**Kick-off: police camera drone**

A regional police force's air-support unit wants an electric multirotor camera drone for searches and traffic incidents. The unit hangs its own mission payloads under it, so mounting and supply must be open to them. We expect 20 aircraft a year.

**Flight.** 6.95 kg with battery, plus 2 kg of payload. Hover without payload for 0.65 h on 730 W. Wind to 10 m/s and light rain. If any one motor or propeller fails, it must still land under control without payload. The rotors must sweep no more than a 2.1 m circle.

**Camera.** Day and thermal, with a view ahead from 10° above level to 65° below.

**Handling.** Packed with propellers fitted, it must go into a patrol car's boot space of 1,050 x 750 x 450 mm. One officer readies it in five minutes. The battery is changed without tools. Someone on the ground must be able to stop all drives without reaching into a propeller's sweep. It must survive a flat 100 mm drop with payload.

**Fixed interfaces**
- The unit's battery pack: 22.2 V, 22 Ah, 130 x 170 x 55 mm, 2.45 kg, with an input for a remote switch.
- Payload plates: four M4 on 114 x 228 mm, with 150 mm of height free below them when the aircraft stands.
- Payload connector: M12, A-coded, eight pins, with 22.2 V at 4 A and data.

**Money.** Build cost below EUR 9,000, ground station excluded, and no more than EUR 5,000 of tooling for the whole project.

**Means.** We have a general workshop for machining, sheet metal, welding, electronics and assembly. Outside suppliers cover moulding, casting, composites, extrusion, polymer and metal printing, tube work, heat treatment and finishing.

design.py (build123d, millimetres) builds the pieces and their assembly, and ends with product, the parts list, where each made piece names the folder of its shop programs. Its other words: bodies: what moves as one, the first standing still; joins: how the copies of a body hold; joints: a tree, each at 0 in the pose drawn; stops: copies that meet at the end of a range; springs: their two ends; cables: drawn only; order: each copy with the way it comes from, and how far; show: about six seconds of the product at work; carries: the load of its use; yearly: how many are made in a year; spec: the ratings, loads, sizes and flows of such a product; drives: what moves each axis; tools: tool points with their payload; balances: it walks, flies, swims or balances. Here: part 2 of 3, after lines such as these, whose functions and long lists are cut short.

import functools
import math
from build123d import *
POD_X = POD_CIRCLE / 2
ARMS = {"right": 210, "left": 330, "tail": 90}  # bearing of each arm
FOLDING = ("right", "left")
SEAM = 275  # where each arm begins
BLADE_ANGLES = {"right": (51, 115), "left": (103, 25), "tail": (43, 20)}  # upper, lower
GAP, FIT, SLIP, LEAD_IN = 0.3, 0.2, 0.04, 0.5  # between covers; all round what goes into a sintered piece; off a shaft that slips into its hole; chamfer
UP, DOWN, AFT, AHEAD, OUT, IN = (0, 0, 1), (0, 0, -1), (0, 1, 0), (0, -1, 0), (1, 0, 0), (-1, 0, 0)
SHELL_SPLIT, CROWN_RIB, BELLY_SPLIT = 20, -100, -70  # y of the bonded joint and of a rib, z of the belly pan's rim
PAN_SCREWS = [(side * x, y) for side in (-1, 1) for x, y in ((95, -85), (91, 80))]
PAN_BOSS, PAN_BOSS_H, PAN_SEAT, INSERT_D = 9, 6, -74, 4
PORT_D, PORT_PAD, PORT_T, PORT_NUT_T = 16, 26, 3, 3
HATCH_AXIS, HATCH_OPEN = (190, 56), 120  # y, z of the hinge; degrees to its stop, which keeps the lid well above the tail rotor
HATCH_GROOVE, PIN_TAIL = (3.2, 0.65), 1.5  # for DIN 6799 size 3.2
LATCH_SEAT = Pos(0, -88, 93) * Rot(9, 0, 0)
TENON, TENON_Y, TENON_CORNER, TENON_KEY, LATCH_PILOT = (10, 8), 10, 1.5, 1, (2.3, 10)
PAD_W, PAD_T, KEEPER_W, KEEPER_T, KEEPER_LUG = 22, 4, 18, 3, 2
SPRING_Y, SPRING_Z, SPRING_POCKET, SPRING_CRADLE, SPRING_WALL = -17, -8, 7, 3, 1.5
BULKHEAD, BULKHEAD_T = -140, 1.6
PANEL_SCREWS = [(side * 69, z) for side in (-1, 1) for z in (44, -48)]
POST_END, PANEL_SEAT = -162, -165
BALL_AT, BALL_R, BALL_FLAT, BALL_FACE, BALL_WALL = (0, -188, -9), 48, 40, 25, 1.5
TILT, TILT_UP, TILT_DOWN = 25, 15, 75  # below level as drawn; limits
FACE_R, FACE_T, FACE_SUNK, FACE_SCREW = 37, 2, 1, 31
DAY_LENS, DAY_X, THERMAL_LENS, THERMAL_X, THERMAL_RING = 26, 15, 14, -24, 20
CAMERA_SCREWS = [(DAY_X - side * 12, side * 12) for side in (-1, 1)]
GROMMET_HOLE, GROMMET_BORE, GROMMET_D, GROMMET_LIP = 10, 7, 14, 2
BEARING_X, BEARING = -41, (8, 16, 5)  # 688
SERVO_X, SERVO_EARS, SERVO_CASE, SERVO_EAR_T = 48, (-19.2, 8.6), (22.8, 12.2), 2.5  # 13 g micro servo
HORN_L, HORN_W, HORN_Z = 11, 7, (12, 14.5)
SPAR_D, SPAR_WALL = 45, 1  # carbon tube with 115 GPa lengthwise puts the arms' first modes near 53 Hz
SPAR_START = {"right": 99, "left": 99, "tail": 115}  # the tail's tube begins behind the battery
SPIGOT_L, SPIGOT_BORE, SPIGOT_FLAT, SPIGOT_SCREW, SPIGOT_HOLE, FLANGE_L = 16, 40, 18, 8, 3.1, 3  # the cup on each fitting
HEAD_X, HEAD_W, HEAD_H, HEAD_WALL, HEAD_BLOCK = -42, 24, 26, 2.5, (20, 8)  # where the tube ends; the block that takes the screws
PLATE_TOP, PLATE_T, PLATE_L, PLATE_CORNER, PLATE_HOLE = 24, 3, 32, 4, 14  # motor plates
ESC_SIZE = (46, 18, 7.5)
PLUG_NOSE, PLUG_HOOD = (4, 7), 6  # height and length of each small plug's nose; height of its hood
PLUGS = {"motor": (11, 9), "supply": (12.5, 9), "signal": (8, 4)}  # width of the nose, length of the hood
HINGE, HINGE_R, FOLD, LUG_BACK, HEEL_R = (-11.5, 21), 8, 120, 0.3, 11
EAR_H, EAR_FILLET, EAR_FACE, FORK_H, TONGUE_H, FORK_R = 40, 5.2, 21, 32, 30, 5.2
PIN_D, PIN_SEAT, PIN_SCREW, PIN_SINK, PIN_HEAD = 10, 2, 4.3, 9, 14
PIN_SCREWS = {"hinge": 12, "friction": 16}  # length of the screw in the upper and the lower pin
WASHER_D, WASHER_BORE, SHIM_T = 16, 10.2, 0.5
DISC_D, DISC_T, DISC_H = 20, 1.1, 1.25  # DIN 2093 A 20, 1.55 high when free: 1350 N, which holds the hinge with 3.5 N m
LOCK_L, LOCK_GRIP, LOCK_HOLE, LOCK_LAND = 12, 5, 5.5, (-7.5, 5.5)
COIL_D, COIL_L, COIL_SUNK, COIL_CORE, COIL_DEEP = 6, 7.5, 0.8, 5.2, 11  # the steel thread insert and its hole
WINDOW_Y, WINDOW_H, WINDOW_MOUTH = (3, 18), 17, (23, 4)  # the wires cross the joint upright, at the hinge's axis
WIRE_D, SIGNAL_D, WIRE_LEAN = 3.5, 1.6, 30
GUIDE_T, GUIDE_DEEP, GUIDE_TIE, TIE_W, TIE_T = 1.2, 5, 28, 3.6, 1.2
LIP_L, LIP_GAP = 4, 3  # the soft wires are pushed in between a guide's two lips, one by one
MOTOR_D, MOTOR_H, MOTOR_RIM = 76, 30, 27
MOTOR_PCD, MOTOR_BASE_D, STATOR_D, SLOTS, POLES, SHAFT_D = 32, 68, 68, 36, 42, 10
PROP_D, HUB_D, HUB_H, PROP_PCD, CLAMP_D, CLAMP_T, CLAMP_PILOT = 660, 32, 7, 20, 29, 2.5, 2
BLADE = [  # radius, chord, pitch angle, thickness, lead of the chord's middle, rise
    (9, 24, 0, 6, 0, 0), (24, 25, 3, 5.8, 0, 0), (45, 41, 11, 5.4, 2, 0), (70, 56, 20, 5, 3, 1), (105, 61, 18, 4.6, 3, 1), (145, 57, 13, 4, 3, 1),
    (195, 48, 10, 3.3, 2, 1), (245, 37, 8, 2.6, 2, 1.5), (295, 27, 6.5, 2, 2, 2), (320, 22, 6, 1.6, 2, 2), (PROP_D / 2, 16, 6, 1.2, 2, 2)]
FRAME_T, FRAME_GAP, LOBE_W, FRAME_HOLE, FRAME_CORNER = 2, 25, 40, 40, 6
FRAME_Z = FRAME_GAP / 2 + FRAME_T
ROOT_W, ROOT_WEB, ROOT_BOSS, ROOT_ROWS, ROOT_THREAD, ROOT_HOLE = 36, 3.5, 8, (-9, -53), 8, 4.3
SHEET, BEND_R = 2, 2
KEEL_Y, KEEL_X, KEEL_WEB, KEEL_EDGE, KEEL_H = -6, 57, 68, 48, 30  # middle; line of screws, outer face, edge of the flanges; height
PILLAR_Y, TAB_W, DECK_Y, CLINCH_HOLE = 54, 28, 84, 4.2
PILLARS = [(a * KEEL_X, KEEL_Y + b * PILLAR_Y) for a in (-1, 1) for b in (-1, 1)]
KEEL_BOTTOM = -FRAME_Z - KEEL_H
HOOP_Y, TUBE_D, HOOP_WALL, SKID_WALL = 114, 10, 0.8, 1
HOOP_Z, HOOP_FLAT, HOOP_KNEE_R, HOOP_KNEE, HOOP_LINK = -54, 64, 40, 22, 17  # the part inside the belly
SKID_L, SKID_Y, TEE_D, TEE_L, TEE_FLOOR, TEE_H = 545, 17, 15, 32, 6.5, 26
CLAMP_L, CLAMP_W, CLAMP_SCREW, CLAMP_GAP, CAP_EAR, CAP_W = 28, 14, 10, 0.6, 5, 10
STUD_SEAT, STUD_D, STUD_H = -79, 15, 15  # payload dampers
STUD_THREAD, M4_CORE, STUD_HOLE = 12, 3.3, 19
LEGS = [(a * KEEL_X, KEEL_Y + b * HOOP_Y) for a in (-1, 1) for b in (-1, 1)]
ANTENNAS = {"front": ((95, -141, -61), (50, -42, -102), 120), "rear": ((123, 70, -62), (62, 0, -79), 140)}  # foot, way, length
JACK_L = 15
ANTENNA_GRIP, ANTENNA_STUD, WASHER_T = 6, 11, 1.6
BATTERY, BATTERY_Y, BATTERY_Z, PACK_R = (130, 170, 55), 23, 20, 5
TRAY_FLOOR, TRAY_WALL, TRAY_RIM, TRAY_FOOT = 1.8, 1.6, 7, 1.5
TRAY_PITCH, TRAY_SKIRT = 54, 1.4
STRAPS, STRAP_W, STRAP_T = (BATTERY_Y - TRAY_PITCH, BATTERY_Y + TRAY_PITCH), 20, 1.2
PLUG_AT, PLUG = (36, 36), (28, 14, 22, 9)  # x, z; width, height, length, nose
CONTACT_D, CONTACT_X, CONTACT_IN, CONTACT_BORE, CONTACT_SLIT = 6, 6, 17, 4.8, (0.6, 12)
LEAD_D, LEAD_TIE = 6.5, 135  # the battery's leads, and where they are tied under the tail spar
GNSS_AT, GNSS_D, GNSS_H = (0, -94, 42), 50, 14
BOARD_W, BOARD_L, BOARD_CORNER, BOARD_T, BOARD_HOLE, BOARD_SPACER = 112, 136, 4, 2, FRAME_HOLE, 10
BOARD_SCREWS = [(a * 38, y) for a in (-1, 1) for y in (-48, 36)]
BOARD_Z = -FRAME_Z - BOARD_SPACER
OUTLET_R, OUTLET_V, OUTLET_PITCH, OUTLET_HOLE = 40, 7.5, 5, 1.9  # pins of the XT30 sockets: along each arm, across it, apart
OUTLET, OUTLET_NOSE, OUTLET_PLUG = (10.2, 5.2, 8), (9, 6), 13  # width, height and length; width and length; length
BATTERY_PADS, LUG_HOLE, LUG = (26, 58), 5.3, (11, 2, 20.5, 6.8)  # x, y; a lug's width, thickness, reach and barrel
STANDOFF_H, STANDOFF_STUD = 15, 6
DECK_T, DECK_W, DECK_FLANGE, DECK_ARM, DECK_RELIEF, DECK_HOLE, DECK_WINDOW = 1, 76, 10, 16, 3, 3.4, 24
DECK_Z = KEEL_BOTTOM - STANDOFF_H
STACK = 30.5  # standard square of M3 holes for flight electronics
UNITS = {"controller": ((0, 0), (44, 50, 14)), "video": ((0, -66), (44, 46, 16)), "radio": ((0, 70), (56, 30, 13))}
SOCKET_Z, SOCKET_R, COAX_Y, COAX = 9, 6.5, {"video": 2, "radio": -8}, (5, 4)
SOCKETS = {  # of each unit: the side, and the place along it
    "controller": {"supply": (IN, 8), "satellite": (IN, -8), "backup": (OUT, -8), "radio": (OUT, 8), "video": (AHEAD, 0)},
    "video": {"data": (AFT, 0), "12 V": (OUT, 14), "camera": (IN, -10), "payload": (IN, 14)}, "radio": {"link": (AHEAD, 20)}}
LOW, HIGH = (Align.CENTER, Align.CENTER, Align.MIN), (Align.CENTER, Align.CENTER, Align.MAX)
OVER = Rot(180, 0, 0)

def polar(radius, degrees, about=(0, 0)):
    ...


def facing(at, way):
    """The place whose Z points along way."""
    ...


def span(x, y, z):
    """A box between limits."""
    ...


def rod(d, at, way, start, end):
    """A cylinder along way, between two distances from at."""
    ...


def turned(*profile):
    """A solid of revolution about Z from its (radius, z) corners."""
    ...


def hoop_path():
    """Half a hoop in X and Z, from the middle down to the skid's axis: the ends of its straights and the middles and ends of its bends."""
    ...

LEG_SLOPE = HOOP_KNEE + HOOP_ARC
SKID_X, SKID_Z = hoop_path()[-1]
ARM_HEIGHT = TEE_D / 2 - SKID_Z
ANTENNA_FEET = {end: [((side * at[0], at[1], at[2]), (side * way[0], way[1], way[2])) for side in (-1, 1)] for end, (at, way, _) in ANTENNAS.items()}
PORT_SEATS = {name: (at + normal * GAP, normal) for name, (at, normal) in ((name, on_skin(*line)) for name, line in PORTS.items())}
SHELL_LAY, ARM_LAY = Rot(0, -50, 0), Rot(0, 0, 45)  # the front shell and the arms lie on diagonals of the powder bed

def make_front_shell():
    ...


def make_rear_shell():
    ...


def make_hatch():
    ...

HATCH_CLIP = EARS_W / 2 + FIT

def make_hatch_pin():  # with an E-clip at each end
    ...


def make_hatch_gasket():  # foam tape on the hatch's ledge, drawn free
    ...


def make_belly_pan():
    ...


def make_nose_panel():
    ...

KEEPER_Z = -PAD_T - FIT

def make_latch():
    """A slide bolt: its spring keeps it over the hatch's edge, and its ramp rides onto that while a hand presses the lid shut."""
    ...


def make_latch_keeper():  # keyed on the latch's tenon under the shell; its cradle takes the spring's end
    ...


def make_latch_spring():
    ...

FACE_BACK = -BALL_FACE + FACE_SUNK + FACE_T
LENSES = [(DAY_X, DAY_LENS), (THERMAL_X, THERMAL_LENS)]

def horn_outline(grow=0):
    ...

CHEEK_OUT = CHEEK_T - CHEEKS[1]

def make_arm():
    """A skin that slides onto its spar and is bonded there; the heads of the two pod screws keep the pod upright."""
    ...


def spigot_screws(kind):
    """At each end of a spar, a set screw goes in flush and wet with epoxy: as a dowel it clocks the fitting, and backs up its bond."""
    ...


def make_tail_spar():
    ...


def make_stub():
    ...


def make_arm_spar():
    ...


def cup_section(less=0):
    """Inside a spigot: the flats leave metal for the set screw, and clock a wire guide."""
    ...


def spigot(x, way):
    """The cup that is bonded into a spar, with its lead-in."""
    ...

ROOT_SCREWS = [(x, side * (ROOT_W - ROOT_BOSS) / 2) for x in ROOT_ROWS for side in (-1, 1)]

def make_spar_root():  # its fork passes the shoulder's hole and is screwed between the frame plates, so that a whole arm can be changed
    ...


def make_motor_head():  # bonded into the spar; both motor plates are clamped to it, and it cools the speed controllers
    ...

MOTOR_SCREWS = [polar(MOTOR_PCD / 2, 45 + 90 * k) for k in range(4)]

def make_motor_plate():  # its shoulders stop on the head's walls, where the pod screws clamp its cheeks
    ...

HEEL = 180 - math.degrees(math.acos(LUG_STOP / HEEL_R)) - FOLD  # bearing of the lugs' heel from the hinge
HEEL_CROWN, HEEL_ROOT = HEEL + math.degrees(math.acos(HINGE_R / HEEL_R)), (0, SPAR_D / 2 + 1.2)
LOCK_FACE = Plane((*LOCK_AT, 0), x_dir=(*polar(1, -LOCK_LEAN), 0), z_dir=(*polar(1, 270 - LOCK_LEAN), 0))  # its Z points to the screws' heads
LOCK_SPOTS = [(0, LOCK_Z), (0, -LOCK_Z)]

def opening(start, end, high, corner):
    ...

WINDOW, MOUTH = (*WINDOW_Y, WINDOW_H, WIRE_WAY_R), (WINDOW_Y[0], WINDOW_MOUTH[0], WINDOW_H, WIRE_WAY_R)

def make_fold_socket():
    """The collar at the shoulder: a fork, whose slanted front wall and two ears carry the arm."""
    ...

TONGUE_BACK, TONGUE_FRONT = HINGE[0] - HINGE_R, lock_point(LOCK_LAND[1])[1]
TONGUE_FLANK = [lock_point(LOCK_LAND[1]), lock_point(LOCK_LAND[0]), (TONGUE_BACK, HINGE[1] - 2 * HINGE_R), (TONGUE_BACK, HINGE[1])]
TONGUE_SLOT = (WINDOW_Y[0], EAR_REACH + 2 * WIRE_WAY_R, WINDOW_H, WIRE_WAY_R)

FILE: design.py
def tongue_plan():
    """Seen along the hinge: the lugs' heel meets the fork's floor when the arm is folded."""
    with BuildSketch() as plan:
        with BuildLine():
            Polyline(*TONGUE_FLANK[::-1], (0, TONGUE_FRONT), HEEL_ROOT, polar(HEEL_R, HEEL, HINGE), polar(HINGE_R, HEEL_CROWN, HINGE))
            CenterArc(HINGE, HINGE_R, HEEL_CROWN, 180 - HEEL_CROWN)
        make_face()
    return plan.sketch


def make_fold_tongue():
    with BuildPart() as tongue:
        extrude(tongue_plan(), TONGUE_H / 2, both=True)
        add(rod(SPAR_D, (0, 0, 0), OUT, 0, FLANGE_L))
        add(spigot(FLANGE_L, 1))
        for section, end in ((TONGUE_SLOT, TONGUE_BACK), (WINDOW, FLANGE_L)):
            with BuildSketch(Plane.YZ):
                add(opening(*section))
            extrude(amount=end, mode=Mode.SUBTRACT)
        with Locations(HINGE), Locations(Pos(), OVER), Locations((0, 0, TONGUE_H / 2)):
            CounterBoreHole(2, PIN_D / 2, PIN_SEAT, TONGUE_H / 2)  # M4
        with Locations(LOCK_FACE), Locations(*LOCK_SPOTS):
            CounterSinkHole(COIL_D / 2, COIL_D / 2 + COIL_SUNK, COIL_SUNK + COIL_L + 1, 90)  # M5 STI; the cone leads the screw in
            Hole(COIL_CORE / 2, COIL_DEEP)
    return tongue.part


PIN_FOOT, PIN_SHAFT = TONGUE_H / 2 - PIN_SEAT, PIN_D - SLIP
PIN_ENDS = {kind: WINDOW_H / 2 + length for kind, length in PIN_SCREWS.items()}
STACK_TOP = EAR_H / 2 + SHIM_T + 2 * DISC_H


def hinge_pin(end, *head):
    """A sleeve that a countersunk screw holds in its seat on a lug."""
    r, bore, sink = PIN_SHAFT / 2, PIN_SCREW / 2, PIN_SINK / 2
    return turned((bore, PIN_FOOT), (r - GAP, PIN_FOOT), (r, PIN_FOOT + GAP), *head, (sink, end), (bore, end - sink + bore))


def make_hinge_pin():
    return hinge_pin(PIN_ENDS["hinge"], (PIN_SHAFT / 2, PIN_ENDS["hinge"]))


def make_friction_pin():  # its head squeezes two disc springs, which draw the lug onto a fibre washer
    return hinge_pin(PIN_ENDS["friction"], (PIN_SHAFT / 2, STACK_TOP), (PIN_HEAD / 2, STACK_TOP), (PIN_HEAD / 2, PIN_ENDS["friction"]))


GUIDE_SEAT, GUIDE_END = FLANGE_L - HINGE[0], GUIDE_TIE + TIE_W / 2 + FIT + LIP_L
RIBBON = Plane((0, 0, 0), x_dir=(*polar(1, 90 - WIRE_LEAN), 0), z_dir=(*polar(1, -WIRE_LEAN), 0))  # its Z runs with the wires, away from the hinge
SIGNAL_OFF = math.sqrt(((WIRE_D + SIGNAL_D) / 2) ** 2 - (WIRE_D / 2) ** 2)
RIBBON_WIRES = [*((0, k * WIRE_D, WIRE_D) for k in (1.5, 0.5, -0.5, -1.5)), *((-SIGNAL_OFF, k * WIRE_D, SIGNAL_D) for k in (1, -1))]  # aft, up, diameter


def make_wire_guide():
    """Bonded into the cup on each side of a fold: its trough aims the wires at the hinge.

    In the socket a tie in its notch holds them; in the tongue they slide under its lips.
    """
    floor, half, end = WIRE_D / 2, 2 * WIRE_D + FIT, GUIDE_END
    with BuildPart() as guide:
        with BuildSketch(Plane.YZ.offset(GUIDE_SEAT)):
            with Locations((-HINGE[1], 0)):
                add(cup_section(FIT))
        extrude(amount=GUIDE_T)
        add(RIBBON.location * span((floor - GUIDE_DEEP, floor + GUIDE_T), (-half - GUIDE_T, half + GUIDE_T), (0, end)))
        add(RIBBON.location * span((floor - 3 * GUIDE_DEEP, floor), (-half, half), (0, end)), mode=Mode.SUBTRACT)
        add([RIBBON.location * span((floor - GUIDE_DEEP - GUIDE_T, floor - GUIDE_DEEP), y, (end - LIP_L, end))
             for y in ((LIP_GAP / 2, half + GUIDE_T), (-half - GUIDE_T, -LIP_GAP / 2))])
        add([RIBBON.location * span((-GUIDE_DEEP, GUIDE_DEEP), y, (GUIDE_TIE - TIE_W / 2 - FIT, GUIDE_TIE + TIE_W / 2 + FIT))
             for y in ((2 * WIRE_D, end), (-end, -2 * WIRE_D))], mode=Mode.SUBTRACT)
        split(bisect_by=Plane.YZ.offset(GUIDE_SEAT))
    return guide.part


PROP_SCREWS = [polar(PROP_PCD / 2, 45 + 90 * k) for k in range(4)]
CLAMP_SHAFT, PILOT_CHAMFER = SHAFT_D - SLIP, 0.3


def make_propeller_clamp():
    pilot = CLAMP_SHAFT / 2
    with BuildPart() as clamp:
        add(turned((0, -CLAMP_PILOT), (pilot - PILOT_CHAMFER, -CLAMP_PILOT), (pilot, PILOT_CHAMFER - CLAMP_PILOT), (pilot, 0), (CLAMP_D / 2, 0),
                   (CLAMP_D / 2, CLAMP_T), (0, CLAMP_T)))
        with Locations(*PROP_SCREWS):
            Hole(1.6)
    return clamp.part


# ---------------------------------------------------------------- centre frame and undercarriage

def on_arm(arm, along, across):
    return polar(across, ARMS[arm] + 90, polar(along, ARMS[arm]))


def frame_outline():
    corners = [on_arm(arm, SPAR_START[arm] - FLANGE_L - LEAD_IN, side * LOBE_W / 2) for arm in ARMS for side in (-1, 1)]
    corners += [(side * (KEEL_X + 9), KEEL_Y + PILLAR_Y + 4) for side in (-1, 1)]
    with BuildSketch() as outline:
        Polygon(*sorted(corners, key=lambda p: math.atan2(p[1], p[0])), align=None)
        fillet(outline.vertices(), FRAME_CORNER)
        Circle(FRAME_HOLE / 2, mode=Mode.SUBTRACT)
        with Locations(*PILLARS, *BOARD_SCREWS):
            Circle(1.7, mode=Mode.SUBTRACT)
        with Locations(*[on_arm(arm, SPAR_START[arm] + x, y) for arm in ARMS for x, y in ROOT_SCREWS]):
            Circle(ROOT_HOLE / 2, mode=Mode.SUBTRACT)
    return outline.sketch


def make_frame_plate():
    with BuildPart() as plate:
        extrude(frame_outline(), FRAME_T)
    return plate.part


KEEL_END, KEEL_FOOT = HOOP_Y + CLAMP_L / 2 + 2, DECK_Y - 9
KEEL_NUTS = [side * y for side in (-1, 1) for y in (DECK_Y, HOOP_Y - CLAMP_SCREW, HOOP_Y + CLAMP_SCREW)]


def make_keel():  # hangs under the frame, and carries hoops, deck and payload
    web, root = KEEL_WEB - KEEL_X, BEND_R + SHEET
    with BuildPart() as keel:
        with BuildSketch(Plane.XZ):
            with Locations((web - KEEL_H, -KEEL_H / 2)):
                RectangleRounded(2 * KEEL_H, KEEL_H, root)
                RectangleRounded(2 * KEEL_H - 2 * SHEET, KEEL_H - 2 * SHEET, BEND_R, mode=Mode.SUBTRACT)
        extrude(amount=KEEL_END, both=True)
        add(span((-3 * KEEL_H, KEEL_EDGE - KEEL_X), (-KEEL_END, KEEL_END), (-KEEL_H, 0)), mode=Mode.SUBTRACT)
        inner, outer = PILLAR_Y - TAB_W / 2, PILLAR_Y + TAB_W / 2
        add([span((-KEEL_H, web), y, (-root - 1, 0)) for y in ((-KEEL_END, -outer), (-inner, inner), (outer, KEEL_END))], mode=Mode.SUBTRACT)
        add(span((-KEEL_H, web), (-KEEL_FOOT, KEEL_FOOT), (-KEEL_H, root + 1 - KEEL_H)), mode=Mode.SUBTRACT)
        with GridLocations(0, 2 * PILLAR_Y, 1, 2):
            Hole(1.7, SHEET)
        with Locations(*[(0, y, SHEET - KEEL_H) for y in KEEL_NUTS]):
            Hole(CLINCH_HOLE / 2, SHEET)
    return keel.part


SADDLE_H, CAP_H, LEG_SCREW_HOLE = KEEL_BOTTOM - HOOP_Z, HOOP_Z - STUD_SEAT, 3.4


def saddle_outline():
    with BuildSketch() as outline:
        with Locations((0, CLAMP_GAP / 2)):
            Rectangle(CLAMP_L, SADDLE_H - CLAMP_GAP / 2, align=(Align.CENTER, Align.MIN))
        Circle(TUBE_D / 2, mode=Mode.SUBTRACT)
    return outline.sketch


def cap_outline():
    with BuildSketch() as outline:
        with Locations((0, -CLAMP_GAP / 2)):
            Rectangle(CLAMP_L, CAP_EAR, align=(Align.CENTER, Align.MAX))
            Rectangle(CAP_W, CAP_H - CLAMP_GAP / 2, align=(Align.CENTER, Align.MAX))
        Circle(TUBE_D / 2, mode=Mode.SUBTRACT)
    return outline.sketch


def leg_clamp(outline):
    """Half a clamp about the hoop's axis, which is X."""
    with BuildPart() as half:
        with BuildSketch(Plane.YZ):
            add(outline)
        extrude(amount=CLAMP_W / 2, both=True)
        with GridLocations(0, 2 * CLAMP_SCREW, 1, 2):
            Hole(LEG_SCREW_HOLE / 2)
    return half.part


def make_leg_saddle():
    return leg_clamp(saddle_outline())


def make_leg_cap():  # its tapped foot takes a payload damper
    with BuildPart() as cap:
        add(leg_clamp(cap_outline()))
        with Locations((0, 0, -CAP_H)):
            Cylinder(2, STUD_THREAD, align=LOW, mode=Mode.SUBTRACT)  # M4
            Cylinder(M4_CORE / 2, STUD_THREAD + 2, align=LOW, mode=Mode.SUBTRACT)
    return cap.part


def make_leg_hoop():
    flat, knee, bent, link, middle, foot, end, _ = hoop_path()
    with BuildPart() as hoop:
        with BuildLine(Plane.XZ) as path:
            Line((0, HOOP_Z), flat)
            ThreePointArc(flat, knee, bent)
            Line(bent, link)
            ThreePointArc(link, middle, foot)
            Line(foot, end)
        with BuildSketch(Plane.YZ):
            with Locations((0, HOOP_Z)):
                Circle(TUBE_D / 2)
                Circle(TUBE_D / 2 - HOOP_WALL, mode=Mode.SUBTRACT)
        sweep(path=path.line)
        mirror(about=Plane.YZ)
    return hoop.part


def make_skid():
    with BuildPart() as skid:
        with BuildSketch(Plane.XZ):
            Circle(TUBE_D / 2)
            Circle(TUBE_D / 2 - SKID_WALL, mode=Mode.SUBTRACT)
        extrude(amount=SKID_L / 2, both=True)
    return skid.part


def make_skid_tee():
    with BuildPart() as tee:
        Cylinder(TEE_D / 2, TEE_L, rotation=(90, 0, 0))
        chamfer(tee.edges().filter_by(GeomType.CIRCLE), 1)
        Cylinder(TEE_D / 2 - 0.3, TEE_H, align=LOW)
        with BuildSketch(Plane.YZ):  # gussets
            Polygon((2 - TEE_L / 2, 6), (TEE_L / 2 - 2, 6), (6, TEE_H - 6), (-6, TEE_H - 6), align=None)
        extrude(amount=1.5, both=True)
        Cylinder(TUBE_D / 2 + FIT, TEE_L, rotation=(90, 0, 0), mode=Mode.SUBTRACT)
        with Locations((0, 0, TEE_H)):
            CounterSinkHole(TUBE_D / 2 + FIT, TUBE_D / 2 + FIT + LEAD_IN, TEE_H - TEE_FLOOR, 90)
    return tee.part


# ---------------------------------------------------------------- carriers of the electrics

BATTERY_FRONT, BATTERY_REAR = BATTERY_Y - BATTERY[1] / 2, BATTERY_Y + BATTERY[1] / 2
GNSS_PEGS = [(-15, 0), (15, 0)]


def make_battery_tray():
    floor, (wide, long) = BATTERY_Z - TRAY_FLOOR, (size + 1.6 for size in BATTERY[:2])
    inner = wide / 2 + STRAP_T
    with BuildPart() as tray:
        with BuildSketch(Plane.XY.offset(floor - TRAY_SKIRT)):
            with Locations((0, BATTERY_Y)):
                RectangleRounded(2 * (inner + TRAY_WALL), long + 2 * TRAY_WALL, 3)
        extrude(amount=TRAY_SKIRT + TRAY_FLOOR + TRAY_RIM)
        add(span((-inner, inner), (BATTERY_FRONT, BATTERY_REAR), (FRAME_Z, floor)), mode=Mode.SUBTRACT)
        with Locations((0, BATTERY_Y, FRAME_Z)), GridLocations(wide / 2 + 6, TRAY_PITCH, 2, 2):  # ribs that bear on the frame
            Box(wide / 2 - 6, 2, floor - FRAME_Z, align=LOW)
        with Locations(*[(x, y, FRAME_Z) for x, y in PILLARS]):
            Cylinder(5.5, BATTERY_Z - FRAME_Z, align=LOW)
        with BuildSketch(Plane.XY.offset(GNSS_AT[2])):  # shelf for the satellite receiver
            with Locations(GNSS_AT[:2]):
                Circle(21)
                Rectangle(42, BATTERY_FRONT - GNSS_AT[1] - 1, align=(Align.CENTER, Align.MIN))
        extrude(amount=-2)
        with Locations(GNSS_AT), Locations(*GNSS_PEGS):  # they point its compass ahead
            Cylinder(1.5 - FIT, 2, align=LOW)
        for x in (-21, 19.4):
            with BuildSketch(Plane.YZ.offset(x)):
                Polygon((BATTERY_FRONT - 1, floor), (BATTERY_FRONT - 1, GNSS_AT[2] - 1), (GNSS_AT[1], GNSS_AT[2] - 1), (BATTERY_FRONT - 6, floor),
                        align=None)
            extrude(amount=TRAY_WALL)
        with BuildSketch(Plane.XY.offset(BATTERY_Z)):
            with Locations((0, BATTERY_Y)):
                RectangleRounded(wide, long, 1.4)
        extrude(amount=BATTERY[2], mode=Mode.SUBTRACT)
        with BuildSketch(Plane.XY.offset(floor)):  # windows
            with Locations((0, BATTERY_Y)), GridLocations(50, TRAY_PITCH, 2, 3):
                RectangleRounded(42, 44, 6)
        extrude(amount=TRAY_FLOOR, mode=Mode.SUBTRACT)
        with Locations(*[(side * (BATTERY[0] / 2 + inner) / 2, y, floor) for side in (-1, 1) for y in STRAPS]):  # slots for the straps
            Box(inner - BATTERY[0] / 2, STRAP_W + 1, BATTERY[2], align=LOW, mode=Mode.SUBTRACT)
        add([rod(d, (x, y, 0), (0, 0, 1), z, 40) for x, y in PILLARS for d, z in ((3.6, FRAME_Z), (6.8, FRAME_Z + TRAY_FOOT))], mode=Mode.SUBTRACT)
    return tray.part


STANDOFFS = [(a * KEEL_X, KEEL_Y + b * DECK_Y) for a in (-1, 1) for b in (-1, 1)]
STACK_HOLES = [(a * STACK / 2, b * STACK / 2) for a in (-1, 1) for b in (-1, 1)]
DECK_WINDOWS = [UNITS[unit][0] for unit in ("controller", "video")]
UNIT_SCREWS = [(x + u, y + v) for x, y in DECK_WINDOWS for u, v in STACK_HOLES]


DECK_BEND, FLANGE_END = DECK_W / 2 - 2 * DECK_T, DECK_Y - DECK_ARM / 2 - DECK_RELIEF  # where the bends start; half length of the flanges


def deck_outline():
    """The deck's flat part."""
    with BuildSketch() as outline:
        with Locations((0, KEEL_Y)):
            with GridLocations(0, 2 * DECK_Y, 1, 2):
                RectangleRounded(2 * KEEL_X + 14, DECK_ARM, 5)
            Rectangle(2 * (DECK_BEND - DECK_T), 2 * DECK_Y)
            Rectangle(2 * DECK_BEND, 2 * FLANGE_END)
        with Locations(*STANDOFFS, *UNIT_SCREWS):
            Circle(DECK_HOLE / 2, mode=Mode.SUBTRACT)
        with Locations(*DECK_WINDOWS):
            Circle(DECK_WINDOW / 2, mode=Mode.SUBTRACT)
    return outline.sketch


def make_avionics_deck():  # a channel on rigid standoffs, whose first mode lies far above the rotors' 92 Hz
    with BuildPart() as deck:
        with BuildSketch(Plane.XZ.offset(-KEEL_Y)):
            with Locations((0, DECK_T - DECK_FLANGE)):
                RectangleRounded(DECK_W, 2 * DECK_FLANGE, 2 * DECK_T)
                RectangleRounded(DECK_W - 2 * DECK_T, 2 * (DECK_FLANGE - DECK_T), DECK_T, mode=Mode.SUBTRACT)
                Rectangle(DECK_W, DECK_FLANGE, align=(Align.CENTER, Align.MIN), mode=Mode.INTERSECT)
            Rectangle(2 * DECK_BEND, 4 * DECK_T, mode=Mode.SUBTRACT)
        extrude(amount=FLANGE_END, both=True)
        extrude(deck_outline(), DECK_T)
    return deck.part


def board_spot(arm, along, across):
    """A place on the power board, which hangs face down: along an arm, and across it."""
    x, y = on_arm(arm, along, across)
    return -x, y


OUTLETS = [(arm, side * OUTLET_V) for arm in ARMS for side in (-1, 1)]  # for the upper and the lower rotor


def make_power_board():  # the arms' wires drop through its middle, and turn into sockets on its face
    with BuildPart() as board:
        with BuildSketch():
            RectangleRounded(BOARD_W, BOARD_L, BOARD_CORNER)
            Circle(BOARD_HOLE / 2, mode=Mode.SUBTRACT)
            with Locations(*BOARD_SCREWS):
                Circle(1.6, mode=Mode.SUBTRACT)
            with Locations(*[board_spot(arm, OUTLET_R, across + side * OUTLET_PITCH / 2) for arm, across in OUTLETS for side in (-1, 1)]):
                Circle(OUTLET_HOLE / 2, mode=Mode.SUBTRACT)
            with Locations(*[(side * BATTERY_PADS[0], BATTERY_PADS[1]) for side in (-1, 1)]):
                Circle(LUG_HOLE / 2, mode=Mode.SUBTRACT)
        extrude(amount=BOARD_T)
    return board.part


# ---------------------------------------------------------------- bought units

def make_motor_base():
    with BuildPart() as base:
        with BuildSketch():
            Circle(MOTOR_BASE_D / 2)
            with PolarLocations(25, 6, 30):
                SlotOverall(17, 10, rotation=90, mode=Mode.SUBTRACT)  # air windows
        extrude(amount=4)
        Cylinder(12, 23, align=LOW)
        Cylinder(8, 23, align=LOW, mode=Mode.SUBTRACT)
        with Locations((0, 0, 0), (0, 0, 24)):
            Cylinder(9.5, 12, mode=Mode.SUBTRACT)  # bearing seats
        with Locations(*MOTOR_SCREWS):
            Cylinder(3.4, 5, align=LOW)
            Cylinder(2, 5, align=LOW, mode=Mode.SUBTRACT)
    return base.part


def make_motor_windings():
    with BuildPart() as stator:
        with Locations((0, 0, 14)):
            Cylinder(STATOR_D / 2, 8)  # tips of the teeth
            Cylinder(STATOR_D / 2 - 1.5, 14)  # coils
            with PolarLocations(30, SLOTS):
                Box(12, 1, 20, mode=Mode.SUBTRACT)
            Cylinder(22, 20, mode=Mode.SUBTRACT)
            with PolarLocations(17, 6):
                Box(12, 3, 8)  # spider
            Cylinder(14, 8)
            Cylinder(12, 20, mode=Mode.SUBTRACT)
    return stator.part


def make_motor_bearing():  # 6800
    return turned((SHAFT_D / 2 + 0.02, 0), (6.2, 0), (6.2, 0.4), (8.2, 0.4), (8.2, 0), (9.5, 0), (9.5, 5), (8.2, 5), (8.2, 4.6), (6.2, 4.6), (6.2, 5),
                  (SHAFT_D / 2 + 0.02, 5))


def make_motor_bell():
    rim = MOTOR_D / 2
    with BuildPart() as bell:
        with BuildSketch(Plane.XY.offset(23.5)) as spokes:
            Circle(rim - 1)
            Circle(rim - 3, mode=Mode.SUBTRACT)
            with PolarLocations(rim / 2 + 5, 6, 15):
                Rectangle(rim - 14, 3.5)
        extrude(amount=MOTOR_RIM - 24)
        add(turned((rim - 1.5, 6), (rim, 6), (rim, MOTOR_RIM - 0.6), (rim - 0.6, MOTOR_RIM), (rim - 1.5, MOTOR_RIM)))  # steel ring
        with Locations((0, 0, 14)), PolarLocations(STATOR_D / 2 + 1.6, POLES):
            Box(2.2, 4, 9)  # magnets
        add(turned((0, 0.3), (6, 0.3), (6, 0.95), (SHAFT_D / 2, 0.95), (SHAFT_D / 2, 23.05), (6, 23.05), (6, 23.5), (HUB_D / 2 - 1, 23.5),
                   (HUB_D / 2 - 1, MOTOR_H),
                   (SHAFT_D / 2 - 0.02, MOTOR_H), (SHAFT_D / 2 - 0.02, MOTOR_H + 3), (0, MOTOR_H + 3)))  # shaft, hub and centring boss
        with Locations(*[(x, y, MOTOR_H) for x, y in PROP_SCREWS]):
            Cylinder(1.5, 6, align=HIGH, mode=Mode.SUBTRACT)
    return bell.part


def blade_section(radius, chord, pitch, thick, lead, rise, hand):
    """A cambered foil whose leading edge is the higher one and points along hand x Y."""
    camber = 0.04 * chord * min(radius / 75, 1) ** 2
    place = Pos(radius, hand * lead, rise) * Rot(hand * pitch, 0, 0)
    sides = [[(place * Pos(0, hand * chord * (0.5 - s), camber * (4 * s * (1 - s) - 0.6) + side * (thick * 1.3 * math.sqrt(s) * (1 - s) + 0.25 * s))).position
              for s in (0, 0.03, 0.12, 0.3, 0.55, 0.8, 1)] for side in (1, -1)]
    points = sides[0][::-1] + sides[1][1:]
    return Wire([Edge.make_spline(points, parameters=[-1, -0.8, -0.6, -0.4, -0.22, -0.09, 0, 0.09, 0.22, 0.4, 0.6, 0.8, 1]),
                 Edge.make_line(points[-1], points[0])])


def propeller(hand):
    """hand 1 turns anticlockwise seen from above, -1 clockwise; both blow downward."""
    blade = Solid.make_loft([blade_section(*row, hand) for row in BLADE])
    with BuildPart() as prop:
        Cylinder(HUB_D / 2, HUB_H, rotation=(0, 0, 90))
        with PolarLocations(0, 2):
            add(blade)
        Hole(SHAFT_D / 2)
        with Locations(*PROP_SCREWS):
            Hole(1.6)
    return prop.part


def make_upper_propeller():
    return propeller(-1)


def make_lower_propeller():
    return propeller(1)


def plug_nose(wide, grow=0):
    """Keyed by two cut corners."""
    with BuildSketch() as nose:
        Rectangle(wide + 2 * grow, PLUG_NOSE[0] + 2 * grow)
        chamfer(nose.vertices().group_by(Axis.X)[0], 1.2)
    return nose.sketch


def side_socket(size, way, along, z):
    """The place of a socket in the side of a case."""
    return Plane((way[0] * size[0] / 2 or along, way[1] * size[1] / 2 or along, z), x_dir=Vector(UP).cross(Vector(way)), z_dir=way)


def unit_case(size, corner, sockets, holes=(), coax=None):
    """A case that stands on z = 0, with sockets as (kind, place), M3 holes in its floor, and a coaxial jack on each side."""
    with BuildPart() as case:
        with BuildSketch():
            RectangleRounded(size[0], size[1], corner)
        extrude(amount=size[2])
        chamfer(case.edges().group_by(Axis.Z)[-1], 0.8)
        for kind, face in sockets:
            with BuildSketch(face):
                add(plug_nose(PLUGS[kind][0]))
            extrude(amount=-PLUG_NOSE[1] - 0.5, mode=Mode.SUBTRACT)
        if holes:
            with Locations(*holes):
                Cylinder(1.5, 5.5, align=LOW, mode=Mode.SUBTRACT)
        if coax is not None:
            add([rod(COAX[0], (0, coax, SOCKET_Z), way, size[0] / 2, size[0] / 2 + COAX[1]) for way in (IN, OUT)])
    return case.part


ESC_SOCKETS = {kind: side_socket(ESC_SIZE, way, 0, ESC_SIZE[2] / 2) for kind, way in (("motor", OUT), ("supply", IN))}
UNIT_SOCKETS = {unit: {name: side_socket(UNITS[unit][1], *side, SOCKET_Z) for name, side in sockets.items()} for unit, sockets in SOCKETS.items()}
UNIT_SOCKETS["controller"] |= {arm: Plane((*polar(SOCKET_R, bearing), UNITS["controller"][1][2]), x_dir=(*polar(1, bearing + 90), 0), z_dir=UP)
                               for arm, bearing in ARMS.items()}


def avionics_unit(unit, holes=()):
    return unit_case(UNITS[unit][1], 3, [("signal", face) for face in UNIT_SOCKETS[unit].values()], holes, COAX_Y.get(unit))


def small_plug(kind):
    wide, hood = PLUGS[kind]
    with BuildPart() as plug:
        extrude(plug_nose(wide, 0.02), -PLUG_NOSE[1])
        with BuildSketch():
            RectangleRounded(wide + 1.5, PLUG_HOOD, 1.5)
        extrude(amount=hood)
    return plug.part


OUTLET_FACE = Plane((-OUTLET[2], 0, OUTLET[1] / 2), x_dir=AFT, z_dir=IN)


def make_arm_socket():  # on the board's face, about the middle of its pins
    wide, high, long = OUTLET
    with BuildPart() as socket:
        add(span((-long, 2), (-wide / 2, wide / 2), (0, high)))
        with BuildSketch(OUTLET_FACE):
            add(plug_nose(OUTLET_NOSE[0], 0.02))
        extrude(amount=OUTLET_NOSE[1])
        add([rod(OUTLET_HOLE - 0.2, (0, side * OUTLET_PITCH / 2, 0), DOWN, 0, BOARD_T + 1) for side in (-1, 1)])
    return socket.part


def make_arm_plug():
    with BuildPart() as plug:
        Box(OUTLET[0], OUTLET[1] - FIT, OUTLET_PLUG, align=LOW)
        extrude(plug_nose(OUTLET_NOSE[0]), OUTLET_NOSE[1] + 0.5, mode=Mode.SUBTRACT)
    return plug.part


def make_battery_lug():
    wide, thick, reach, barrel = LUG
    with BuildPart() as lug:
        with BuildSketch():
            SlotCenterPoint((0, wide / 4), (0, 0), wide)
            Circle(LUG_HOLE / 2, mode=Mode.SUBTRACT)
        extrude(amount=thick)
        add(rod(barrel, (0, 0, barrel / 2), AFT, wide * 0.7, reach))
        add(rod(barrel - 2, (0, 0, barrel / 2), AFT, wide, reach), mode=Mode.SUBTRACT)
    return lug.part


BUTTON_TRAVEL, BUTTON_THREAD, BUTTON_DEEP, PAYLOAD_DEEP = 2.5, 15, 26, 15


def make_button_body():
    r = PORT_D / 2
    return turned((0, -BUTTON_DEEP), (r - 1, -BUTTON_DEEP), (r - 1, -BUTTON_THREAD), (r, -BUTTON_THREAD), (r, 0), (r + 1, 0), (r + 1, 1.2), (r + 0.2, 2),
                  (6.1, 2), (6.1, -0.5 - BUTTON_TRAVEL), (0, -0.5 - BUTTON_TRAVEL))


def make_button_cap():
    return turned((0, -0.5), (6, -0.5), (6, 2), (5.7, 2.3), (0, 2.3))


def make_payload_socket():  # M12, A-coded
    r = PORT_D / 2
    return turned((0, -PAYLOAD_DEEP), (r, -PAYLOAD_DEEP), (r, 0), (10, 0), (10, 3.6), (9.6, 4), (6, 4), (6, -5), (4.2, -5), (4.2, 3.5), (0, 3.5))


def make_grommet():  # a blind one, with its skin pierced for the wires
    hole, rim, bore = GROMMET_HOLE / 2, GROMMET_D / 2, GROMMET_BORE / 2
    return turned((2, GROMMET_LIP), (rim, GROMMET_LIP), (rim, 0), (hole, 0), (hole, -BULKHEAD_T), (rim, -BULKHEAD_T), (rim, -BULKHEAD_T - GROMMET_LIP),
                  (bore, -BULKHEAD_T - GROMMET_LIP), (bore, GROMMET_LIP - 0.5), (2, GROMMET_LIP - 0.5))


def make_satellite_receiver():
    with BuildPart() as puck:
        Cylinder(GNSS_D / 2, GNSS_H, align=LOW)
        fillet(puck.edges().group_by(Axis.Z)[-1], 4)
        with Locations(*GNSS_PEGS):
            Cylinder(1.5, 5, align=LOW, mode=Mode.SUBTRACT)
    return puck.part


def make_battery():
    with BuildPart() as pack:
        Box(*BATTERY, align=LOW)
        fillet(pack.edges().filter_by(Axis.Z) + pack.edges().group_by(Axis.Z)[-1], PACK_R)
        with BuildSketch(Plane.XZ.offset(-BATTERY[1] / 2)):  # socket
            with Locations((PLUG_AT[0], PLUG_AT[1] - BATTERY_Z)):
                SlotOverall(PLUG[0] - 3, PLUG[1] - 3)
        extrude(amount=PLUG[3], mode=Mode.SUBTRACT)
        add([rod(CONTACT_D, (PLUG_AT[0] + x, BATTERY[1] / 2, PLUG_AT[1] - BATTERY_Z), (0, -1, 0), 0, CONTACT_IN) for x in (-CONTACT_X, CONTACT_X)],
            mode=Mode.SUBTRACT)
    return pack.part


def make_battery_plug():
    with BuildPart() as plug:
        with BuildSketch(Plane.XZ):
            RectangleRounded(PLUG[0], PLUG[1], 4)
        extrude(amount=-PLUG[2])
        with BuildSketch(Plane.XZ):
            SlotOverall(PLUG[0] - 3.2, PLUG[1] - 3.2)
        extrude(amount=PLUG[3] - 0.5)
        add([rod(CONTACT_D, (x, 0, 0), (0, 1, 0), -PLUG[3], PLUG[2]) for x in (-CONTACT_X, CONTACT_X)], mode=Mode.SUBTRACT)
    return plug.part


def make_plug_contact():  # its hollow end is slit into four leaves, which spring in the pack's socket
    r, (wide, long) = CONTACT_D / 2, CONTACT_SLIT
    with BuildPart() as contact:
        add(turned((0, -CONTACT_IN), (r - 0.3, -CONTACT_IN), (r + 0.04, 1 - CONTACT_IN), (r + 0.04, -PLUG[3]), (r, -PLUG[3]), (r, PLUG[2] - 3),
                   (0, PLUG[2] - 3)))
        with BuildSketch(Plane.XY.offset(-CONTACT_IN)):
            Circle(CONTACT_BORE / 2)
            with PolarLocations(0, 2, angular_range=180):
                Rectangle(2 * CONTACT_D, wide)
        extrude(amount=long, mode=Mode.SUBTRACT)
    return contact.part


def make_battery_strap():
    with BuildPart() as strap:
        with BuildSketch(Plane.XZ) as loop:
            with Locations((0, -TRAY_FLOOR)):
                Rectangle(BATTERY[0], BATTERY[2] + TRAY_FLOOR, align=(Align.CENTER, Align.MIN))
            fillet(loop.vertices().group_by(Axis.Y)[-1], PACK_R)
            inner = loop.face()
            offset(amount=STRAP_T)
            add(inner, mode=Mode.SUBTRACT)
        extrude(amount=STRAP_W / 2, both=True)
    return strap.part

def make_camera():
    with BuildPart() as camera:
        with BuildSketch(Plane.XZ.offset(-FACE_BACK)):
            with Locations((DAY_X, 0)):
                RectangleRounded(32, 32, 3)
            with Locations((THERMAL_X / 2, 0)):
                RectangleRounded(THERMAL_LENS + 3 - THERMAL_X, 18, 2)
        extrude(amount=-12)
        for x, d in LENSES:
            add(rod(d, (x, FACE_BACK, 0), (0, -1, 0), 0, FACE_T + FACE_SUNK))
            add(rod(d - 4, (x, FACE_BACK, 0), (0, -1, 0), FACE_T - 0.5, BALL_FACE), mode=Mode.SUBTRACT)  # glass, sunk in its hood
        add([rod(2, (x, FACE_BACK, z), (0, 1, 0), 0, 5) for x, z in CAMERA_SCREWS], mode=Mode.SUBTRACT)
    return camera.part


def make_servo_case():
    middle = sum(SERVO_EARS) / 2
    with BuildPart() as case:
        with Locations((middle, 0, -15.9)):
            Box(*SERVO_CASE, 22.7, align=LOW)
        with Locations((middle, 0, 0)):
            Box(32.3, SERVO_CASE[1], SERVO_EAR_T, align=LOW)
        Cylinder(5.8, 10.8, align=LOW)
        with Locations(*[(x, 0) for x in SERVO_EARS]):
            Cylinder(1, 8, mode=Mode.SUBTRACT)
        with Locations((0, 0, 6)):
            Cylinder(2.45, 5, align=LOW, mode=Mode.SUBTRACT)
    return case.part


def make_servo_output():
    with BuildPart() as output:
        with Locations((0, 0, 6.1)):
            Cylinder(2.4, HORN_Z[0] - 6, align=LOW)
        with BuildSketch(Plane.XY.offset(HORN_Z[0])):
            add(horn_outline())
        extrude(amount=HORN_Z[1] - HORN_Z[0])
        with Locations((0, 0, HORN_Z[1])):
            Cylinder(1, 5, align=HIGH, mode=Mode.SUBTRACT)
    return output.part


def make_antenna_jack():
    with BuildPart() as jack:
        add(turned((0, -ANTENNA_STUD), (3, -ANTENNA_STUD), (3, 0), (5.5, 0), (5.5, 2), (3.2, 2), (3.2, JACK_L), (0, JACK_L)))
        with BuildSketch(Plane.XY.offset(JACK_L)):  # coupling nut
            RegularPolygon(4, 6, major_radius=False)
        extrude(amount=-8)
    return jack.part


def whip(length):
    return turned((0, JACK_L), (5, JACK_L), (6, 30), (5.5, 0.5 * length), (3, length - 2), (2, length), (0, length))


def make_payload_damper():
    """A rubber bobbin with an M4 stud at -Z and a tapped hole at +Z."""
    r = STUD_D / 2
    return turned((0, -10), (2, -10), (2, 0), (r, 0), (r, 2), (r - 0.6, STUD_H / 2), (r, STUD_H - 2), (r, STUD_H), (2, STUD_H), (2, STUD_H - 4),
                  (0, STUD_H - 4))


def make_deck_standoff():
    with BuildPart() as standoff:
        with BuildSketch():
            RegularPolygon(2.75, 6, major_radius=False)
        extrude(amount=STANDOFF_H)
        Cylinder(1.5, STANDOFF_STUD, align=HIGH)
        with Locations((0, 0, STANDOFF_H)):
            Hole(1.5, STANDOFF_STUD + 1)
    return standoff.part


def make_disc_spring():  # as squeezed, standing on its inner rim
    rise = DISC_H - DISC_T
    return turned((WASHER_BORE / 2, 0), (DISC_D / 2, rise), (DISC_D / 2, DISC_H), (WASHER_BORE / 2, DISC_T))


def ring(bore, outside, high):
    return turned((bore / 2, 0), (outside / 2, 0), (outside / 2, high), (bore / 2, high))


def screw(d, length, head_d, head_h, key, domed=False, pointed=False):
    tip, run = (0.3, d * 0.8) if pointed else (0.38 * d, 0.12 * d)
    crown = [(head_d / 2, 0.15 * head_h), (0.45 * head_d, 0.4 * head_h), (0.36 * head_d, 0.75 * head_h),
             (0.24 * head_d, head_h)] if domed else [(head_d / 2, 0.9 * head_h), (0.45 * head_d, head_h)]
    with BuildPart() as piece:
        add(turned((0, -length), (tip, -length), (d / 2, run - length), (d / 2, 0), (head_d / 2, 0), *crown, (0, head_h)))
        with BuildSketch(Plane.XY.offset(head_h)):
            RegularPolygon(key / 2, 6, major_radius=False)
        extrude(amount=-0.55 * head_h, mode=Mode.SUBTRACT)
    return piece.part


def cap_screw(d, length):
    return screw(d, length, *{2: (3.8, 2, 1.5), 3: (5.5, 3, 2.5), 4: (7, 4, 3)}[d])


def button_screw(d, length):
    return screw(d, length, *{3: (5.7, 1.65, 2), 4: (7.6, 2.2, 2.5), 5: (9.5, 2.75, 3)}[d], domed=True)


def sunk_screw(length):  # M4
    with BuildPart() as piece:
        add(turned((0, -length), (1.6, -length), (2, 0.4 - length), (2, -2.48), (4.48, 0), (0, 0)))
        with BuildSketch():
            RegularPolygon(1.25, 6, major_radius=False)
        extrude(amount=-1.8, mode=Mode.SUBTRACT)
    return piece.part


def set_screw(length):  # M3
    with BuildPart() as piece:
        add(turned((0, -length), (1.15, -length), (1.5, 0.35 - length), (1.5, 0), (0, 0)))
        with BuildSketch():
            RegularPolygon(0.75, 6, major_radius=False)
        extrude(amount=-1.5, mode=Mode.SUBTRACT)
    return piece.part


def tapping_screw(d, length):
    return screw(d, length, *{2: (3.8, 1.66, 1.5), 2.2: (4.2, 1.8, 1.5), 2.9: (5.5, 2.4, 2)}[d], domed=True, pointed=True)


def nut(d, flats, high, collar=0):
    with BuildPart() as piece:
        with BuildSketch():
            RegularPolygon(flats / 2, 6, major_radius=False)
        extrude(amount=high)
        Cylinder(0.45 * flats, high + collar, align=LOW)
        Hole(d / 2)
    return piece.part


def tie(rounds, head):
    """A cable tie about Z, drawn tight round the circles (x, y, diameter), which stand in anticlockwise order; head: where its ratchet lies."""
    def outline(grow):
        with BuildSketch() as hull:
            corners = []
            for (x, y, d), (u, v, e) in zip(rounds, rounds[1:] + rounds[:1]):
                way = math.degrees(math.atan2(v - y, u - x) - math.acos((d - e) / 2 / math.dist((x, y), (u, v))))
                corners += [polar(d / 2 + grow, way, (x, y)), polar(e / 2 + grow, way, (u, v))]
                with Locations((x, y)):
                    Circle(d / 2 + grow)
            Polygon(*corners, align=None)
        return hull.sketch

    with BuildPart() as band:
        with BuildSketch():
            add(outline(TIE_T))
            with Locations(head):
                Rectangle(5, 5)
            add(outline(0), mode=Mode.SUBTRACT)
        extrude(amount=TIE_W / 2, both=True)
    return band.part


def make_cable_tie():  # round a guide's trough and the six wires in it
    top, _, _, bottom, upper, lower = RIBBON_WIRES
    back = WIRE_D / 2 + GUIDE_T
    return tie([(back, 2 * WIRE_D, 0.1), (0, top[1], WIRE_D + 0.1), upper, lower, (0, bottom[1], WIRE_D + 0.1), (back, -2 * WIRE_D, 0.1)],
               (-SIGNAL_OFF - 3.5, 0))


LEAD_Z = -math.sqrt((SPAR_D + LEAD_D) ** 2 - LEAD_D**2) / 2


def make_lead_tie():  # round the tail spar and the battery's two leads, so that a pull at the plug ends here
    return tie([(0, 0, SPAR_D), (-LEAD_D / 2, LEAD_Z, LEAD_D), (LEAD_D / 2, LEAD_Z, LEAD_D)], (-SPAR_D / 2 - 2.5, 0))


def e_clip(groove, outside, thick):
    with BuildPart() as clip:
        with BuildSketch():
            Circle(outside / 2)
            Circle(groove / 2, mode=Mode.SUBTRACT)
            Polygon((0, 0.4 * groove), (0, -0.4 * groove), (outside, -0.7 * groove), (outside, 0.7 * groove), align=None, mode=Mode.SUBTRACT)
        extrude(amount=thick)
    return clip.part


# ---------------------------------------------------------------- places

CENTRE = Pos(0, 0, ARM_HEIGHT)
ARM = {arm: CENTRE * Rot(0, 0, bearing) for arm, bearing in ARMS.items()}
POD = {arm: place * Pos(POD_X, 0, 0) for arm, place in ARM.items()}
SPAR = {arm: place * (OVER if arm == "right" else Pos()) for arm, place in ARM.items()}  # the same fittings serve both sides, turned over
TUBES = [*((kind, arm) for kind in ("stub", "arm") for arm in FOLDING), ("tail", "tail")]
JOINT = {arm: SPAR[arm] * Pos(SEAM, 0, 0) for arm in FOLDING}
UPPER_PINS = [Pos((place * Pos(*HINGE, 0)).position) for place in JOINT.values()]
LOWER_PINS = [place * OVER for place in UPPER_PINS]
GUIDES = {arm: [place * Pos(*HINGE, 0) * Rot(0, turn, 0) for turn in (180, 0)] for arm, place in JOINT.items()}  # in the socket, in the tongue
LOCKS = [place * LOCK_FACE.location * Pos(*at, 0) for place in JOINT.values() for at in LOCK_SPOTS]
ROTORS = [(arm, level) for arm in ARMS for level in ("upper", "lower")]
HALVES = [POD[arm] * (OVER if level == "lower" else Pos()) for arm, level in ROTORS]
MOTORS = [place * Pos(0, 0, PLATE_TOP) for place in HALVES]
SPUN = [POD[arm] * Rot(0, 0, BLADE_ANGLES[arm][level == "lower"] - ARMS[arm]) for arm, level in ROTORS]
BELLS = [place * (OVER if level == "lower" else Pos()) * Pos(0, 0, PLATE_TOP) for place, (_, level) in zip(SPUN, ROTORS)]
PROP_Z = PLATE_TOP + MOTOR_H + HUB_H / 2
KEELS = [CENTRE * Pos(0, KEEL_Y, -FRAME_Z) * Rot(0, 0, turn) * Pos(KEEL_X, 0, 0) for turn in (180, 0)]
NOSE = CENTRE * Pos(*BALL_AT)
BALL = NOSE * Rot(TILT, 0, 0)
LATCH, HATCH_PIN = CENTRE * LATCH_SEAT, CENTRE * Pos(0, *HATCH_AXIS) * Rot(0, 90, 0)
BUTTON, PAYLOAD = (CENTRE * facing(*PORT_SEATS[name]) for name in ("button", "payload"))
CONTROLLERS = [place * Pos(0, 0, HEAD_BLOCK[1] / 2) for place in HALVES]
BOARD_FACE = BOARD_Z - BOARD_T
ARM_SOCKETS = [ARM[arm] * Pos(OUTLET_R, across, BOARD_FACE) * OVER for arm, across in OUTLETS]
LUG_SPOTS = [(side * BATTERY_PADS[0], BATTERY_PADS[1]) for side in (-1, 1)]
AVIONICS = {unit: CENTRE * Pos(*at, DECK_Z) for unit, (at, _) in UNITS.items()}
SIGNAL_PLUGS = {(unit, name): AVIONICS[unit] * face.location for unit, sockets in UNIT_SOCKETS.items() for name, face in sockets.items()}
TEES = [CENTRE * Pos(side * SKID_X, KEEL_Y + end * HOOP_Y, SKID_Z) * Rot(0, -side * (90 - LEG_SLOPE), 0) for side in (-1, 1) for end in (-1, 1)]
WHIPS = {end: [CENTRE * facing(at, way) for at, way in feet] for end, feet in ANTENNA_FEET.items()}


def spots(points, z, turn=Pos()):
    return [CENTRE * Pos(x, y, z) * turn for x, y in points]


if __name__ == "__main__":
    arm_skin, stub, arm_spar, root, head, motor_plate = make_arm(), make_stub(), make_arm_spar(), make_spar_root(), make_motor_head(), make_motor_plate()
    socket, tongue, hinge_sleeve, friction_sleeve, guide = make_fold_socket(), make_fold_tongue(), make_hinge_pin(), make_friction_pin(), make_wire_guide()
    disc, cable_tie, prop_clamp, grommet = make_disc_spring(), make_cable_tie(), make_propeller_clamp(), make_grommet()
    fibre_washer, shim = ring(WASHER_BORE, WASHER_D, (FORK_H - TONGUE_H) / 2), ring(PIN_D, WASHER_D, SHIM_T)
    thread_insert, hatch_clip = ring(5, COIL_D, COIL_L), e_clip(HATCH_GROOVE[0], 7, 0.6)
    pan_insert = turned((1.5, -4), (INSERT_D / 2, -4), (INSERT_D / 2, 0), (1.5, 0))
    esc, motor_plug, supply_plug, signal_plug = unit_case(ESC_SIZE, 1, ESC_SOCKETS.items()), *map(small_plug, ("motor", "supply", "signal"))
    frame_plate, keel, saddle, leg_cap = make_frame_plate(), make_keel(), make_leg_saddle(), make_leg_cap()
    hoop, skid, tee, payload_damper, standoff = make_leg_hoop(), make_skid(), make_skid_tee(), make_payload_damper(), make_deck_standoff()
    base, windings, motor_bearing, bell = make_motor_base(), make_motor_windings(), make_motor_bearing(), make_motor_bell()
    upper_prop, lower_prop, strap, jack = make_upper_propeller(), make_lower_propeller(), make_battery_strap(), make_antenna_jack()
    arm_socket, arm_plug, lug, lug_nut, thin_nut = make_arm_socket(), make_arm_plug(), make_battery_lug(), nut(5, 8, 4.7, 1.5), nut(6, 10, 3)
    front_whip, rear_whip = (whip(length) for _, _, length in ANTENNAS.values())
    pillar, board_spacer = ring(3, 6, FRAME_GAP), ring(3, 6, BOARD_SPACER)
    clinch_nut = turned((1.5, -0.9), (2.1, -0.9), (2.1, 0), (3.15, 0), (3.15, 1.5), (1.5, 1.5))
    skid_plug = turned((0, -8), (3.6, -8), (4.05, -7), (4.05, 0), (5, 0), (5, 1.5), (3.5, 3), (0, 3))  # its ribs, 8.6 across when free
    m3x6, m3x8, m3x14, root_screw, m5x12 = (button_screw(*size) for size in ((3, 6), (3, 8), (3, 14), (4, 8), (5, LOCK_L)))
    spigot_screw, hinge_screw, friction_screw = set_screw(4), *map(sunk_screw, PIN_SCREWS.values())
    m2x6, m3x20, m4x8, m4x16 = (cap_screw(*size) for size in ((2, 6), (3, 20), (4, 8), (4, 16)))
    thin_tapper, short_tapper, long_tapper, big_tapper = (tapping_screw(*size) for size in ((2, 7), (2.2, 6.5), (2.2, 9.5), (2.9, 9.5)))
    bearing_seat, guides = NOSE * facing((BEARING_X, 0, 0), IN), GUIDES["right"] + GUIDES["left"]
    roots = [place * Pos(SPAR_START[arm], 0, 0) for arm, place in ARM.items()]
    assembly = Compound(children=[
        CENTRE * SHELL_LAY.inverse() * make_front_shell(),  # Front shell-1
        CENTRE * make_rear_shell(),  # Rear shell-1
        CENTRE * make_hatch(),  # Hatch-1
        CENTRE * make_hatch_gasket(),  # Hatch gasket-1
        HATCH_PIN * make_hatch_pin(),  # Hatch pin-1
        *[HATCH_PIN * turn * Pos(0, 0, HATCH_CLIP + 0.02) * hatch_clip for turn in (Pos(), OVER)],  # Hatch clip
        CENTRE * make_belly_pan(),  # Belly pan-1
        *[place * pan_insert for place in spots(PAN_SCREWS, BELLY_SPLIT, OVER)],  # Pan insert
        *[place * m3x8 for place in spots(PAN_SCREWS, PAN_SEAT, OVER)],  # Pan screw
        CENTRE * make_nose_panel(),  # Nose panel-1
        *[CENTRE * facing((x, PANEL_SEAT, z), AHEAD) * long_tapper for x, z in PANEL_SCREWS],  # Panel screw
        LATCH * make_latch(),  # Latch-1
        LATCH * make_latch_keeper(),  # Latch keeper-1
        LATCH * facing((0, SPRING_Y, SPRING_Z), AFT) * make_latch_spring(),  # Latch spring-1
        LATCH * Pos(0, TENON_Y, KEEPER_Z - KEEPER_T) * OVER * big_tapper,  # Latch screw-1
        BUTTON * make_button_body(),  # Stop button body-1
        BUTTON * make_button_cap(),  # Stop button-1
        BUTTON * Pos(0, 0, -PORT_T) * OVER * nut(PORT_D, 18, PORT_NUT_T),  # Stop button nut-1
        PAYLOAD * make_payload_socket(),  # Payload socket-1
        PAYLOAD * Pos(0, 0, -PORT_T) * OVER * nut(PORT_D, 19, PORT_NUT_T),  # Payload socket nut-1
        *[CENTRE * Pos(0, 0, z) * frame_plate for z in (-FRAME_Z, FRAME_GAP / 2)],  # Frame plate
        *[place * pillar for place in spots(PILLARS, -FRAME_GAP / 2)],  # Pillar
        *[place * Pos(SPAR_START[arm], 0, 0) * root for arm, place in SPAR.items()],  # Spar root
        *[place * turn * Pos(x, y, FRAME_Z) * root_screw for place in roots for turn in (Pos(), OVER) for x, y in ROOT_SCREWS],  # Root screw
        *[SPAR[arm] * stub for arm in FOLDING],  # Stub
        *[SPAR[arm] * arm_spar for arm in FOLDING],  # Arm spar
        SPAR["tail"] * make_tail_spar(),  # Tail spar-1
        *[SPAR[arm] * Pos(x, 0, SPAR_D / 2) * spigot_screw for kind, arm in TUBES for x in spigot_screws(kind)],  # Spigot screw
        *[place * socket for place in JOINT.values()],  # Fold socket
        *[place * tongue for place in JOINT.values()],  # Fold tongue
        *[place * guide for place in guides],  # Wire guide
        *[place * RIBBON.location * Pos(0, 0, GUIDE_TIE) * cable_tie for place, _ in GUIDES.values()],  # Cable tie
        *[place * hinge_sleeve for place in UPPER_PINS],  # Hinge pin
        *[place * Pos(0, 0, PIN_ENDS["hinge"]) * hinge_screw for place in UPPER_PINS],  # Hinge screw
        *[place * friction_sleeve for place in LOWER_PINS],  # Friction pin
        *[place * Pos(0, 0, PIN_ENDS["friction"]) * friction_screw for place in LOWER_PINS],  # Friction screw
        *[place * Pos(0, 0, TONGUE_H / 2) * fibre_washer for place in LOWER_PINS],  # Friction washer
        *[place * Pos(0, 0, EAR_H / 2) * shim for place in LOWER_PINS],  # Shim ring
        *[place * seat * disc for place in LOWER_PINS for seat in (Pos(0, 0, EAR_H / 2 + SHIM_T), Pos(0, 0, STACK_TOP) * OVER)],  # Disc spring
        *[place * Pos(0, 0, -COIL_SUNK - COIL_L) * thread_insert for place in LOCKS],  # Thread insert
        *[place * Pos(0, 0, LOCK_GRIP) * m5x12 for place in LOCKS],  # Lock screw
        *[place * Pos(POD_X, 0, 0) * head for place in SPAR.values()],  # Motor head
        *[place * ARM_LAY.inverse() * arm_skin for place in POD.values()],  # Arm
        *[place * esc for place in CONTROLLERS],  # Speed controller
        *[place * ESC_SOCKETS["supply"].location * supply_plug for place in CONTROLLERS],  # Supply plug
        *[place * ESC_SOCKETS["motor"].location * motor_plug for place in CONTROLLERS],  # Motor plug
        *[place * motor_plate for place in HALVES],  # Motor plate
        *[place * facing((0, -CHEEK_OUT, 0), AHEAD) * m4x16 for place in HALVES],  # Pod screw
        *[place * base for place in MOTORS],  # Motor base
        *[place * windings for place in MOTORS],  # Motor windings
        *[place * Pos(0, 0, z) * motor_bearing for place in MOTORS for z in (1, 18)],  # Motor bearing
        *[place * bell for place in BELLS],  # Motor bell
        *[place * Pos(x, y, -PLATE_T) * OVER * m4x8 for place in MOTORS for x, y in MOTOR_SCREWS],  # Motor screw
        *[place * Pos(0, 0, PROP_Z) * upper_prop for place in SPUN[::2]],  # Upper propeller
        *[place * Pos(0, 0, -PROP_Z) * lower_prop for place in SPUN[1::2]],  # Lower propeller
        *[place * Pos(0, 0, MOTOR_H + HUB_H) * prop_clamp for place in BELLS],  # Propeller clamp
        *[place * Pos(x, y, MOTOR_H + HUB_H + CLAMP_T) * m3x14 for place in BELLS for x, y in PROP_SCREWS],  # Propeller screw
        *[place * keel for place in KEELS],  # Keel
        *[place * Pos(0, y, SHEET - KEEL_H) * clinch_nut for place in KEELS for y in KEEL_NUTS],  # Clinch nut
        *[place * m3x8 for place in spots(PILLARS, -FRAME_Z - SHEET, OVER)],  # Keel screw
        *[place * saddle for place in spots(LEGS, HOOP_Z)],  # Leg saddle
        *[place * leg_cap for place in spots(LEGS, HOOP_Z)],  # Leg cap
        *[place * Pos(0, side * CLAMP_SCREW, CLAMP_GAP / 2 + CAP_EAR) * m3x20 for place in spots(LEGS, HOOP_Z, OVER) for side in (-1, 1)],  # Leg screw
        *[CENTRE * Pos(0, KEEL_Y + end * HOOP_Y, 0) * hoop for end in (-1, 1)],  # Leg hoop
        *[place * tee for place in TEES],  # Skid tee
        *[CENTRE * Pos(side * SKID_X, SKID_Y, SKID_Z) * skid for side in (-1, 1)],  # Skid
        *[CENTRE * facing((side * SKID_X, SKID_Y + end * SKID_L / 2, SKID_Z), (0, end, 0)) * skid_plug for side in (-1, 1) for end in (-1, 1)],  # Skid plug
        *[place * payload_damper for place in spots(LEGS, STUD_SEAT, OVER)],  # Payload damper
        *[place * front_whip for place in WHIPS["front"]],  # Video antenna
        *[place * jack for place in WHIPS["front"]],  # Video jack
        *[place * rear_whip for place in WHIPS["rear"]],  # Telemetry antenna
        *[place * jack for place in WHIPS["rear"]],  # Telemetry jack
        *[place * Pos(0, 0, -ANTENNA_GRIP) * OVER * ring(6.4, 12, WASHER_T) for place in WHIPS["front"] + WHIPS["rear"]],  # Antenna washer
        *[place * Pos(0, 0, -ANTENNA_GRIP - WASHER_T) * OVER * thin_nut for place in WHIPS["front"] + WHIPS["rear"]],  # Antenna nut
